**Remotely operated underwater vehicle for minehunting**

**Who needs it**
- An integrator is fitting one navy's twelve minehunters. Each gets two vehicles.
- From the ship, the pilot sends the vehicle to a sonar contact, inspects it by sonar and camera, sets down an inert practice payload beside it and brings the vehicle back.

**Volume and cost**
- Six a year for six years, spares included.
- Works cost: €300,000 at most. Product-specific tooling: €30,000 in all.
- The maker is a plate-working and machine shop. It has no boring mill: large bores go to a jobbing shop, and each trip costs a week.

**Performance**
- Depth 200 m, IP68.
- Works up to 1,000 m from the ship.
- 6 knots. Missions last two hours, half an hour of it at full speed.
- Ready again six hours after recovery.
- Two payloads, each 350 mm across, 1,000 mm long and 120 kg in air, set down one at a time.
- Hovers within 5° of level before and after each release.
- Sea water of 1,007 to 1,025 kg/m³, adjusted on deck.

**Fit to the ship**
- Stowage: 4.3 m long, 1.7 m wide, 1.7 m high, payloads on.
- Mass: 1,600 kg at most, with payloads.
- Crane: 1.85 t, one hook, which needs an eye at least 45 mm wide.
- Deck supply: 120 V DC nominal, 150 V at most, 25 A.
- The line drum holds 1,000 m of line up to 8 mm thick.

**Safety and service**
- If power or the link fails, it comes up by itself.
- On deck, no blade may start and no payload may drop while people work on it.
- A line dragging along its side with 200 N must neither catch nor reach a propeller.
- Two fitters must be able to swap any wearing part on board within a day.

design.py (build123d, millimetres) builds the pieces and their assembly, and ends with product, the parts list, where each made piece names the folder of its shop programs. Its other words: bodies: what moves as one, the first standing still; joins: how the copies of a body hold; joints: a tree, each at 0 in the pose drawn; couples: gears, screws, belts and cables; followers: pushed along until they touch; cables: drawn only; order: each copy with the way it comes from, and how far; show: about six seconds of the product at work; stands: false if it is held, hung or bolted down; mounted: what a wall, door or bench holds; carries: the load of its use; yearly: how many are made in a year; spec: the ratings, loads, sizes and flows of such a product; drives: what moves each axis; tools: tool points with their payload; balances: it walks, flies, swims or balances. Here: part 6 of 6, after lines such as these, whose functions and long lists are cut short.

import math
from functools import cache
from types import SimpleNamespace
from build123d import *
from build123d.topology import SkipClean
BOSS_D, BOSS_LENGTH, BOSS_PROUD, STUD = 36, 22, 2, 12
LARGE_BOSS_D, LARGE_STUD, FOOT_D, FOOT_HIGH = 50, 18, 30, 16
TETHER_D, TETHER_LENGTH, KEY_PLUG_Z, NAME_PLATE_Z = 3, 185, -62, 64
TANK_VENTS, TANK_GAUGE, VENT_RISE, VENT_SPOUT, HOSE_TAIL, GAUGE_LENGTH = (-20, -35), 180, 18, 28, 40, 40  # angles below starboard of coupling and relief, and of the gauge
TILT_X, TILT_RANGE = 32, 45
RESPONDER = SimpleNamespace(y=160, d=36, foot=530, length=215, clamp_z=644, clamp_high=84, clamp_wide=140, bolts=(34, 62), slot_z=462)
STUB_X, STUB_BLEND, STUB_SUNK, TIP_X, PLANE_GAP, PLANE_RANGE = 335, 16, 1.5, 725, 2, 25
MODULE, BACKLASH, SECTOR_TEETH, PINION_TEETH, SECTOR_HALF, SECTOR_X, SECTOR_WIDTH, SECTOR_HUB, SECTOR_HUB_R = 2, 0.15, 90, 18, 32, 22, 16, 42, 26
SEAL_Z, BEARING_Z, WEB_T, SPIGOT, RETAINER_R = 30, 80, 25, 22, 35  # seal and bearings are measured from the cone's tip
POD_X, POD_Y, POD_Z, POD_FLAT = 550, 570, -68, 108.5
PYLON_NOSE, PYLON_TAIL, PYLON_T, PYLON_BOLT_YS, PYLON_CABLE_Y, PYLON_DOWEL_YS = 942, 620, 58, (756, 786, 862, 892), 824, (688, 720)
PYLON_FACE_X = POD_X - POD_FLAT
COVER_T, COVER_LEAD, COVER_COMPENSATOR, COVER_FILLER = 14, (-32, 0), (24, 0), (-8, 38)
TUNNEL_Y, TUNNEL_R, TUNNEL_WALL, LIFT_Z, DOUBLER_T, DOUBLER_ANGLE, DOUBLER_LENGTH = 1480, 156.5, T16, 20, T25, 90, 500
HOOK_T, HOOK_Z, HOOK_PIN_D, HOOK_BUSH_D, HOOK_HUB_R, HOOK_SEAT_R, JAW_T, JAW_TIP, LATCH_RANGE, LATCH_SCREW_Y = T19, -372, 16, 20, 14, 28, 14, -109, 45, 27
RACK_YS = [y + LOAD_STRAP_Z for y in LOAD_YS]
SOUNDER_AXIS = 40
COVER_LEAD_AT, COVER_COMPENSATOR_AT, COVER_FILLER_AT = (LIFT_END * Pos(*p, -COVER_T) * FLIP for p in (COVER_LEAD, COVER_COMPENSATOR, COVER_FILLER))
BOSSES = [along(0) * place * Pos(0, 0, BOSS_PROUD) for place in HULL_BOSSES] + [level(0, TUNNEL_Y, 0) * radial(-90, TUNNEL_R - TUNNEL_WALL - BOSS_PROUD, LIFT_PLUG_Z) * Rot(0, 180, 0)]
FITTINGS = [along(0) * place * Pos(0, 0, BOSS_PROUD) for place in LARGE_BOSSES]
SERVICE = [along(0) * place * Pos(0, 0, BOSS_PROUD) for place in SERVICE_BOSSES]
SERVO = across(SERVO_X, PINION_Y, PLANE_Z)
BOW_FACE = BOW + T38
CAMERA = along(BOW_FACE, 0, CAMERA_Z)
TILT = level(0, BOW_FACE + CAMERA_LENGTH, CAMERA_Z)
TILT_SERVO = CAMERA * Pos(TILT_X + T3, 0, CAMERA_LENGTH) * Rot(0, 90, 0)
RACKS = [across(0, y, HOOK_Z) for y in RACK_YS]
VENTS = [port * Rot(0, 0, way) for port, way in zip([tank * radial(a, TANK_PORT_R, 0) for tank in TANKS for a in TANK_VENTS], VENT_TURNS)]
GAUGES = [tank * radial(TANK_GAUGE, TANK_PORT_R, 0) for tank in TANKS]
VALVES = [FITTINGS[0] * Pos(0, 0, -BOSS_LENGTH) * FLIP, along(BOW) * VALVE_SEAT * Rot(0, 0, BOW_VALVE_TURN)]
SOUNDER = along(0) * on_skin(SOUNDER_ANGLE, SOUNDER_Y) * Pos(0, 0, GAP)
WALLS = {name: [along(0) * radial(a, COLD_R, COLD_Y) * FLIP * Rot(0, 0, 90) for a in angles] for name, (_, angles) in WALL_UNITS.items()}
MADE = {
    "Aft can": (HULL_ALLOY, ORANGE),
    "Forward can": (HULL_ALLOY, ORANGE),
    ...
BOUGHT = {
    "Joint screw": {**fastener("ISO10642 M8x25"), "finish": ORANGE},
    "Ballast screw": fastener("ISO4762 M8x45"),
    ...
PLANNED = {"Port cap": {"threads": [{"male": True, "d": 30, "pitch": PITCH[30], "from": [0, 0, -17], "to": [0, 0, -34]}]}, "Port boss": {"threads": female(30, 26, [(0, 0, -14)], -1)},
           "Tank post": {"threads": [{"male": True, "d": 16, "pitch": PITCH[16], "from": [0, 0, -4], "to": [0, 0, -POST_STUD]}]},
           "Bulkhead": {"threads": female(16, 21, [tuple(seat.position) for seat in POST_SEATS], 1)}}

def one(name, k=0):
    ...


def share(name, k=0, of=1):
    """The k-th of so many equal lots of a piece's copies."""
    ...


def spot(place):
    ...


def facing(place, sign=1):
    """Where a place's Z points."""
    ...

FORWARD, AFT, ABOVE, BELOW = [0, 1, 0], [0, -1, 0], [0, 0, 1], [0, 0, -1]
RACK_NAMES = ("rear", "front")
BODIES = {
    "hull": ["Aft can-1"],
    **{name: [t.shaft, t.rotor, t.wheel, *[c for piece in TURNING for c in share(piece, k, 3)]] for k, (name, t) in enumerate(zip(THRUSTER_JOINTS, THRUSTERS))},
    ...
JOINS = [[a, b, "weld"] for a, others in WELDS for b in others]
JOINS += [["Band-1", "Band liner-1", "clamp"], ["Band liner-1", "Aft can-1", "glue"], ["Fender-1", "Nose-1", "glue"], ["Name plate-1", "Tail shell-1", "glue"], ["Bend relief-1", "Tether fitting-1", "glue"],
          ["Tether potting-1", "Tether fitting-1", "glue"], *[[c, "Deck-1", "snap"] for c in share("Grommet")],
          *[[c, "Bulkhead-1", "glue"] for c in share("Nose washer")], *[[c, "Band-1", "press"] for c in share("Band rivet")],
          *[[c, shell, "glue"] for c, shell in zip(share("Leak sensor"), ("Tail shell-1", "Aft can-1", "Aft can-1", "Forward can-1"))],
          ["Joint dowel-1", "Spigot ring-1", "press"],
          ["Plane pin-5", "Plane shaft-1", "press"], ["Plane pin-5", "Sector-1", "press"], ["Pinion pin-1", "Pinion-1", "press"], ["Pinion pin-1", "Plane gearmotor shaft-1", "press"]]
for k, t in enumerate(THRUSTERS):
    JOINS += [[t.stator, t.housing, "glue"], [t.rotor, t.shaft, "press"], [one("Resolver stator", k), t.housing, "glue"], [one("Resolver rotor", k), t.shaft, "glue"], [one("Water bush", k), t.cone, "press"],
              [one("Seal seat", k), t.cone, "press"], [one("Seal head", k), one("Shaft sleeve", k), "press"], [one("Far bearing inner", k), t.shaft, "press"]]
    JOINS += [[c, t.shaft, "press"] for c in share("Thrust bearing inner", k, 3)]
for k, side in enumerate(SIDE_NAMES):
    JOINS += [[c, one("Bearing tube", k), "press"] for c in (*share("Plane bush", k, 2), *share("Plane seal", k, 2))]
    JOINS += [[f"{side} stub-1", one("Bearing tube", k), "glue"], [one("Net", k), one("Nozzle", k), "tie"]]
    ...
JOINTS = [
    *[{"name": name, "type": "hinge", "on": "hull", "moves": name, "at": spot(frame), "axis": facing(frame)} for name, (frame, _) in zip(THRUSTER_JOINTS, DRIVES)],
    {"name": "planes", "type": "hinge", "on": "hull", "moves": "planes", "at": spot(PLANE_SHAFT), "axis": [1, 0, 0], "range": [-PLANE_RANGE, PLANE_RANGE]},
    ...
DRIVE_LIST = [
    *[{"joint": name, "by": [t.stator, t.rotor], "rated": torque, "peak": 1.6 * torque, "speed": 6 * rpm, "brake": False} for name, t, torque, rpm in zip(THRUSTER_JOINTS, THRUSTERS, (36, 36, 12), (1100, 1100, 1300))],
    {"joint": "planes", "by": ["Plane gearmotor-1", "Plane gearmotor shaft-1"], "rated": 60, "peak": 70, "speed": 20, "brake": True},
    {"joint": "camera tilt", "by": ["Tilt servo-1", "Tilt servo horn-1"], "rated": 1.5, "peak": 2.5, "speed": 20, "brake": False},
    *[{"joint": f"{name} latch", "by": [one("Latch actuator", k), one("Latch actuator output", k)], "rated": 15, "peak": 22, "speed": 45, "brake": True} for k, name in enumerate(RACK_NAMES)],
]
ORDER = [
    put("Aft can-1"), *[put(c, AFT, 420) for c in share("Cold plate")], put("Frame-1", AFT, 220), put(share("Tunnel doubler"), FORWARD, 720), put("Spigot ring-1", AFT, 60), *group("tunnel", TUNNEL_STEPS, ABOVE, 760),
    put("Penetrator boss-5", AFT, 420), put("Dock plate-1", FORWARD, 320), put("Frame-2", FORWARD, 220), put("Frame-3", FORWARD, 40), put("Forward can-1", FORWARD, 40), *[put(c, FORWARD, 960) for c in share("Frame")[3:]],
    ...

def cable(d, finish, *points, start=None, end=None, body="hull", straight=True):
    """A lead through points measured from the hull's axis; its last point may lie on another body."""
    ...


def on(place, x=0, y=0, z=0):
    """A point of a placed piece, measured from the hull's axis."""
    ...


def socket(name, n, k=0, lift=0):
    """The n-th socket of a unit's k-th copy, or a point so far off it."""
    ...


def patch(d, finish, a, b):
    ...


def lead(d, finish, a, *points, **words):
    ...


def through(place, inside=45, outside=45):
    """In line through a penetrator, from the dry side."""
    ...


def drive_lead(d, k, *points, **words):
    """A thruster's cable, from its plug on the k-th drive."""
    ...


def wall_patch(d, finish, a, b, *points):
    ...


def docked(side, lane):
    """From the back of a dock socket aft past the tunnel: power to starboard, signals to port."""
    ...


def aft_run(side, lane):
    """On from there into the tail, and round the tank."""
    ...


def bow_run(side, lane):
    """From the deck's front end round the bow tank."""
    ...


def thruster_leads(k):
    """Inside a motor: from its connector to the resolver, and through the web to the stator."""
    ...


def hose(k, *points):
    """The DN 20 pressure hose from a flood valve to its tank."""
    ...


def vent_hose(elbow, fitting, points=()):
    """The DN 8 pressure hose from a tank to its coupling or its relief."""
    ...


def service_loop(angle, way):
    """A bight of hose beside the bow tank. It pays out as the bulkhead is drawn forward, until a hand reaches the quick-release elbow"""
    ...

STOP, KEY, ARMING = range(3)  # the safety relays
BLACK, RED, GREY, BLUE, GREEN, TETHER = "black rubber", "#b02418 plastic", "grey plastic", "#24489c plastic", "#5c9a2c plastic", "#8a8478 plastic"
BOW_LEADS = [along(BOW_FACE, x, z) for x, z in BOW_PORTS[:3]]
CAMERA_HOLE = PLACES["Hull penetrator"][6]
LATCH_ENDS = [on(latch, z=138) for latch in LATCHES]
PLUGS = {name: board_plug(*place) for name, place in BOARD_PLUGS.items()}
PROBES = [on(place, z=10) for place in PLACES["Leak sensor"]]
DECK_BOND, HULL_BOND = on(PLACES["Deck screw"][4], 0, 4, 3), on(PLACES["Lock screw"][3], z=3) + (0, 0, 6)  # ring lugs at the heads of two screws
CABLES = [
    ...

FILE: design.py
    *[cable(9, finish, *docked(1, 3 + n)[:2], socket("Bus block", 3 + 2 * n, lift=40) + (0, 45, 0), socket("Bus block", 3 + 2 * n), start=AFT, end=facing(WALLS["Bus block"][0], -1)) for n, finish in enumerate((RED, BLACK))],
    wall_patch(13, RED, ("Bus block", 0, 0), ("Motor drive", 0, 0), (140, 1250, 70), (0, 1235, 10), (-150, 1250, -45)),
    wall_patch(10, RED, ("Bus block", 1, 0), ("Motor drive", 0, 1), (150, 1255, 65), (-130, 1255, 60)),
    wall_patch(13, RED, ("Bus block", 2, 0), ("Motor drive", 2, 2), (180, 1259, 80), (180, 1259, -12)),
    *[drive_lead(16, k, (side * 115, 1195, -45), (side * 105, 1100, 20), (side * 150, 1010, 10), (side * 200, 900, POD_Z), (side * 275, PYLON_CABLE_Y, POD_Z), (side * (PYLON_FACE_X - 44), PYLON_CABLE_Y, POD_Z),
                 (side * (PYLON_FACE_X + LARGE_STUD), PYLON_CABLE_Y, POD_Z)) for k, side in ((0, -1), (2, 1))],
    drive_lead(10, 1, (-125, 1245, 10), (-40, 1235, -170), on(BOSSES[4], z=-62), on(BOSSES[4], z=-STUD), end=FORWARD),
    cable(10, BLACK, on(COVER_LEAD_AT, z=-COVER_T - SPIGOT), on(COVER_LEAD_AT, z=16), on(COVER_LEAD_AT, z=28), (-45, TUNNEL_Y + 28, -310), (-88, TUNNEL_Y + 45, -305), (-118, TUNNEL_Y - 5, -292), (-85, TUNNEL_Y - 78, -276), on(BOSSES[4], 0, -26, 35), start=BELOW, end=(1, 0, 0)),
    *[c for k in range(3) for c in thruster_leads(k)],
    *[lead(5, RED, a, (125 + 8 * n, 2300, 246), (130 + 8 * n, 2850, 240), (215, 2884 + 7 * n, 150), (255, 2890 + 7 * n, 0), (232, 2905 + 7 * n, -105), on(SERVICE[4], 3 - 6 * n, 0, -55), on(SERVICE[4], 3 - 6 * n, 0, -STUD), end=facing(SERVICE[4]))
      for n, a in enumerate((socket("Converter", 5), socket("Main fuse", 0)))],
    patch(5, BLACK, socket("Converter", 2), socket("Dock plug", 1)),
    *[patch(4, finish, socket("Converter", n), socket("Computer", 0)) for finish, n in ((RED, 5), (BLACK, 2))],
    cable(5, GREEN, DECK_BOND, DECK_BOND + (0, 22, -3), DECK_BOND + (-8, 40, -36), HULL_BOND + (-45, 18, 170), HULL_BOND, start=FORWARD, end=BELOW, straight=False),
    # charging
    lead(11, RED, socket("Charge relay", 5), (160, 2300, 228), (170, 2850, 215), (228, 2905, 95), (235, 2920, -30), on(FITTINGS[1], z=-55), on(FITTINGS[1], z=-LARGE_STUD), end=facing(FITTINGS[1])),
    patch(6, RED, socket("Charge relay", 0), socket("Main fuse", 5)),
    patch(6, BLACK, socket("Charge relay", 2), socket("Dock plug", 1)),
    patch(4, GREY, socket("Hydrogen sensor", 0), socket("Charge relay", 3)),
    # 24 V, signals and the stop circuit on the deck
    patch(6, BLUE, socket("Converter", 3), PLUGS["supply"]),
    *[patch(5, BLUE, socket("Converter", 4), socket(name, 0)) for name in ("Fibre multiplexer", "Computer", "Sonar processor", "Safety relay")],
    patch(4, GREY, socket("Computer", 3), socket("Fibre multiplexer", 2)),
    patch(4, GREY, socket("Sonar processor", 3), socket("Fibre multiplexer", 4)),
    patch(4, GREY, PLUGS["link"], socket("Computer", 3)),
    *[patch(4, GREY, a, socket("Safety relay", n, STOP)) for a, n in ((socket("Fibre multiplexer", 1), 3), (socket("Computer", 1), 4), (socket("Hydrogen sensor", 1), 5))],
    *[patch(4, BLUE, socket("Safety relay", 1, STOP), socket("Safety relay", n, k)) for k, n in ((KEY, 4), (ARMING, 0))],
    patch(4, GREY, socket("Fibre multiplexer", 1), socket("Safety relay", 3, ARMING)),
    *[patch(5, BLUE, PLUGS[name], socket("Safety relay", n, k)) for name, n, k in (("contactor", 5, KEY), ("drive relay", 3, KEY), ("latch relay", 5, ARMING))],
    patch(4, BLUE, socket("Safety relay", 2, KEY), socket("Contactor", 3)),
    *[patch(d, finish, a, socket("Signal plug", n)) for d, finish, a, n in ((4, GREY, socket("Safety relay", 1, KEY), 0), (5, BLUE, socket("Safety relay", 0, KEY), 0), (6, GREY, socket("Computer", 2), 0),
                                                                            (TETHER_D, TETHER, socket("Fibre multiplexer", 1), 0), *[(4, BLUE, PLUGS[name], 1) for name in ("planes", "rear latch", "port lamp", "starboard lamp", "leak")])],
    cable(5, BLUE, *aft_run(-1, 7), (-132, 340, 55), (-78, 210, 35), (-35, 100, -30), (0, 35, KEY_PLUG_Z), (0, STUD, KEY_PLUG_Z), start=AFT),
    # aft: the drives' CAN and safe-torque-off loop, and the lamps' cores, which run on in the pod cables
    cable(8, GREY, *docked(-1, 6)[:2], socket("Motor drive", 4, 1, 35) + (0, 40, 0), socket("Motor drive", 4, 1), start=AFT, end=facing(WALLS["Motor drive"][1], -1)),
    wall_patch(6, GREY, ("Motor drive", 2, 1), ("Motor drive", 2, 0), (-190, 1270, 0), (-172, 1284, -70)),
    wall_patch(6, GREY, ("Motor drive", 2, 0), ("Motor drive", 0, 2), (0, 1285, -60)),
    cable(6, BLUE, *aft_run(-1, 0)[:-1], (-100, 480, 175), (-35, 400, 160), on(SERVO, 0, 190, 28) + (-4, 22, 0), on(SERVO, 0, 150, 28), start=AFT, end=BELOW),
    cable(5, GREY, *aft_run(-1, 1)[:-1], (-90, 500, 200), (20, 475, 180), *through(BOSSES[0]), (40, 380, 420), (22, 120, 600), (18, 62, 680), (6, 100, 724), (0, 155, 750), (0, 192, 742), (0, 200, 720),
          (0, RESPONDER.y + RESPONDER.d / 2 + 1.5, 700), start=AFT, end=AFT),
    cable(6, BLUE, *aft_run(-1, 3)[:4], (-60, 940, -60), (110, 820, -200), on(BOSSES[1], z=-75) + (8, 25, 0), *through(BOSSES[1], 50, 40)[1:], (175, 660, -385), (220, 590, -378), (195, RACK_YS[0], HOOK_Z), LATCH_ENDS[0], start=AFT, end=(-1, 0, 0)),
    cable(4, BLUE, *aft_run(-1, 4)[:4], (-60, 930, -60), on(VALVES[0], z=140) + (0, 35, 0), on(VALVES[0], z=112), start=AFT, end=BELOW),
    cable(4, GREY, *aft_run(-1, 8)[:4], (-265, 800, 70), on(GAUGES[0], z=GAUGE_LENGTH + 25) + (0, 30, 0), on(GAUGES[0], z=GAUGE_LENGTH), start=AFT, end=(1, 0, 0)),
    cable(3, GREY, *docked(-1, 5), (-150, 1180, 60), (-40, 1168, -250), PROBES[1], start=AFT, end=BELOW),
    cable(3, GREY, PROBES[1], (0, 1140, -300), (0, 960, -298), PROBES[0], start=ABOVE, end=BELOW),
    cable(3, GREY, PROBES[1], (-20, 1190, -285), (-130, 1290, -255), (-172, TUNNEL_Y, -245), (-100, 1670, -262), (0, 1800, -285), PROBES[2], start=ABOVE, end=BELOW),
    cable(3, GREY, PROBES[2], (20, 1860, -290), (60, 2880, -285), (45, 3030, -305), PROBES[3], start=ABOVE, end=BELOW),
    # forward
    lead(6, BLUE, PLUGS["front latch"], (60, 2580, 248), (205, 2640, 215), (272, 2690, 60), (270, 2720, -130), (215, 2720, -236), (140, 2720, -262), *through(BOSSES[2], 45, 40)[1:],
         (165, 2685, -405), (225, 2510, -380), (203, RACK_YS[1] + 8, HOOK_Z), LATCH_ENDS[1], end=(-1, 0, 0)),
    lead(5, GREY, socket("Computer", 5), (130, 2800, 245), (200, 2895, 120), (170, 2920, -190), (10, 2960, -285), on(BOSSES[3], z=-45) + (0, -12, 0), *through(BOSSES[3])[1:3], on(BOSSES[3], z=45) + (-25, 0, 0),
         on(SOUNDER, 55, 10, SOUNDER_AXIS + 12), on(SOUNDER, 18, 0, SOUNDER_AXIS + 12), end=FORWARD),
    lead(4, GREY, socket("Computer", 4), *bow_run(-1, 0), socket("Compass", 1, lift=25), socket("Compass", 1), end=FORWARD),
    lead(4, GREY, socket("Computer", 4), *bow_run(-1, 3), (-215, 3135, 60), on(BOW_LEADS[2], z=-95), on(BOW_LEADS[2], z=-STUD)),
    lead(4, GREY, socket("Computer", 4), (-150, 2850, 235), (-265, 2920, 90), on(GAUGES[1], z=GAUGE_LENGTH + 25) + (0, -30, 0), on(GAUGES[1], z=GAUGE_LENGTH), end=(1, 0, 0)),
    lead(4, BLUE, socket("Computer", 5), *bow_run(-1, 5), (-235, 3130, 40), (-200, 3135, -60), (-175, 3100, -140), on(VALVES[1], z=140) + (-12, 0, 18), on(VALVES[1], z=112), end=FORWARD),
    lead(8, BLACK, socket("Sonar processor", 4), *bow_run(-1, 7), *through(BOW_LEADS[0], 95, 50), (-190, BOW_FACE + 95, 90), (-165, BOW_FACE + 110, 120), end=(1, 0, 0)),
    lead(8, BLACK, socket("Sonar processor", 5), *bow_run(1, 0), (190, 3120, 130), (200, 3140, 55), *through(BOW_LEADS[1], 70, 50), (160, BOW_FACE + 95, 50), (100, BOW_FACE + 100, 55), end=(-1, 0, 0)),
    lead(4, BLUE, PLUGS["tilt"], *bow_run(-1, 1), (-120, 3170, 60), on(CAMERA_HOLE, 0, -2.2, -75), on(CAMERA_HOLE, 0, -2.2, -40), on(CAMERA_HOLE, 0, -2.2, 18), on(CAMERA_HOLE, 0, -2.2, 28), on(CAMERA, -15, -38, 68), on(CAMERA, 48, -28, 92), on(TILT_SERVO, 31, 0, 12), end=FORWARD),
    lead(4, GREY, socket("Fibre multiplexer", 4), *bow_run(-1, 2), (-130, 3170, 50), on(CAMERA_HOLE, 0, 2.2, -75), on(CAMERA_HOLE, 0, 2.2, -40), on(CAMERA_HOLE, 0, 2.2, 28), on(CAMERA, -50, 25, 70), on(CAMERA, -54, -15, 112), on(TILT, -48, -12, 0),
         on(TILT, -22, 0, 0), end=(1, 0, 0), body="camera"),
    # the tanks' hoses
    hose(0), hose(1, (-41, 3135, -249)), *map(vent_hose, VENTS[:2], SERVICE[:2]), *map(vent_hose, VENTS[2:], SERVICE[2:4], map(service_loop, TANK_VENTS, (1, -1))),
    # the tether, of which 1,000 m run to the ship
    cable(TETHER_D, TETHER, *aft_run(-1, 2), (-125, 340, 70), (-70, 210, 55), (-10, 115, 4), (0, 60, 0), (0, 30, 0), (0, -TETHER_LENGTH - 118, 0), start=AFT),
    cable(TETHER_D, TETHER, (0, -TETHER_LENGTH - 118, 0), (0, -400, -60), (0, -550, -180), (0, -720, -345), (0, -900, -410), start=AFT, straight=False),
]

product = {
    "name": "Remotely operated minehunting vehicle",
    "yearly": 6,  # two for each of twelve ships, and spares, over six years
    "pieces": {**{name: {"folder": name.lower().replace(" ", "_"), "material": material, "finish": finish, **PLANNED.get(name, {})} for name, (material, finish) in MADE.items()}, **BOUGHT},
    "bodies": BODIES,
    "joins": JOINS,
    "joints": JOINTS,
    "couples": [{"follows": "pinion", "drive": "planes", "ratio": -SECTOR_TEETH / PINION_TEETH, "between": ["Pinion-1", "Sector-1"]}],
    "followers": [{"joint": f"{name} drop", "between": [one("Lug shoe", k), one("Hook", k)], "toward": 1} for k, name in enumerate(RACK_NAMES)],
    "drives": DRIVE_LIST,
    "cables": CABLES,
    "order": ORDER,
    "tools": [{"on": one("Rack plate", 2 * k), "at": spot(rack), "payload_kg": 120} for k, rack in enumerate(RACKS)],
    # Each hook is rated for four times its payload's weight.
    "carries": [{"on": [hook], "newtons": 5000} for hook in share("Hook")],
    "balances": True,  # it swims
    "stands": False,
    "mounted": ["Lifting eye-1"],
    "show": [
        {"move": {"port propeller": -720, "starboard propeller": 720, "planes": PLANE_RANGE}, "seconds": 1.5},
        {"move": {"port propeller": -1440, "starboard propeller": 1440, "planes": -PLANE_RANGE, "camera tilt": -TILT_RANGE}, "seconds": 1.5},
        {"move": {"port propeller": -1800, "starboard propeller": 1080, "planes": 0, "impeller": 720}, "seconds": 1},
        {"move": {"front latch": LATCH_RANGE, "impeller": 1260}, "seconds": 1},
        {"move": {"port propeller": -1080, "starboard propeller": 360, "impeller": 1800, "camera tilt": 0}, "seconds": 1},
    ],
    # With oil and harness it weighs 1,390 kg and displaces 1,400 kg of sea water, so it floats up; it lies level, its weight 65 mm under its lift. Five ballast plates come off for the Baltic.
    # With a payload set down and its tank flooded it hovers within 3 degrees of level, with up to 300 N of lift; the lift thruster gives 320 N at its rated torque and 380 N for a short time.
    "spec": {"size": [1500, 3865, 1520], "grams": 1350000, "volts": 120, "ip": 68},  # the length takes in the tether's fitting and sleeve
}
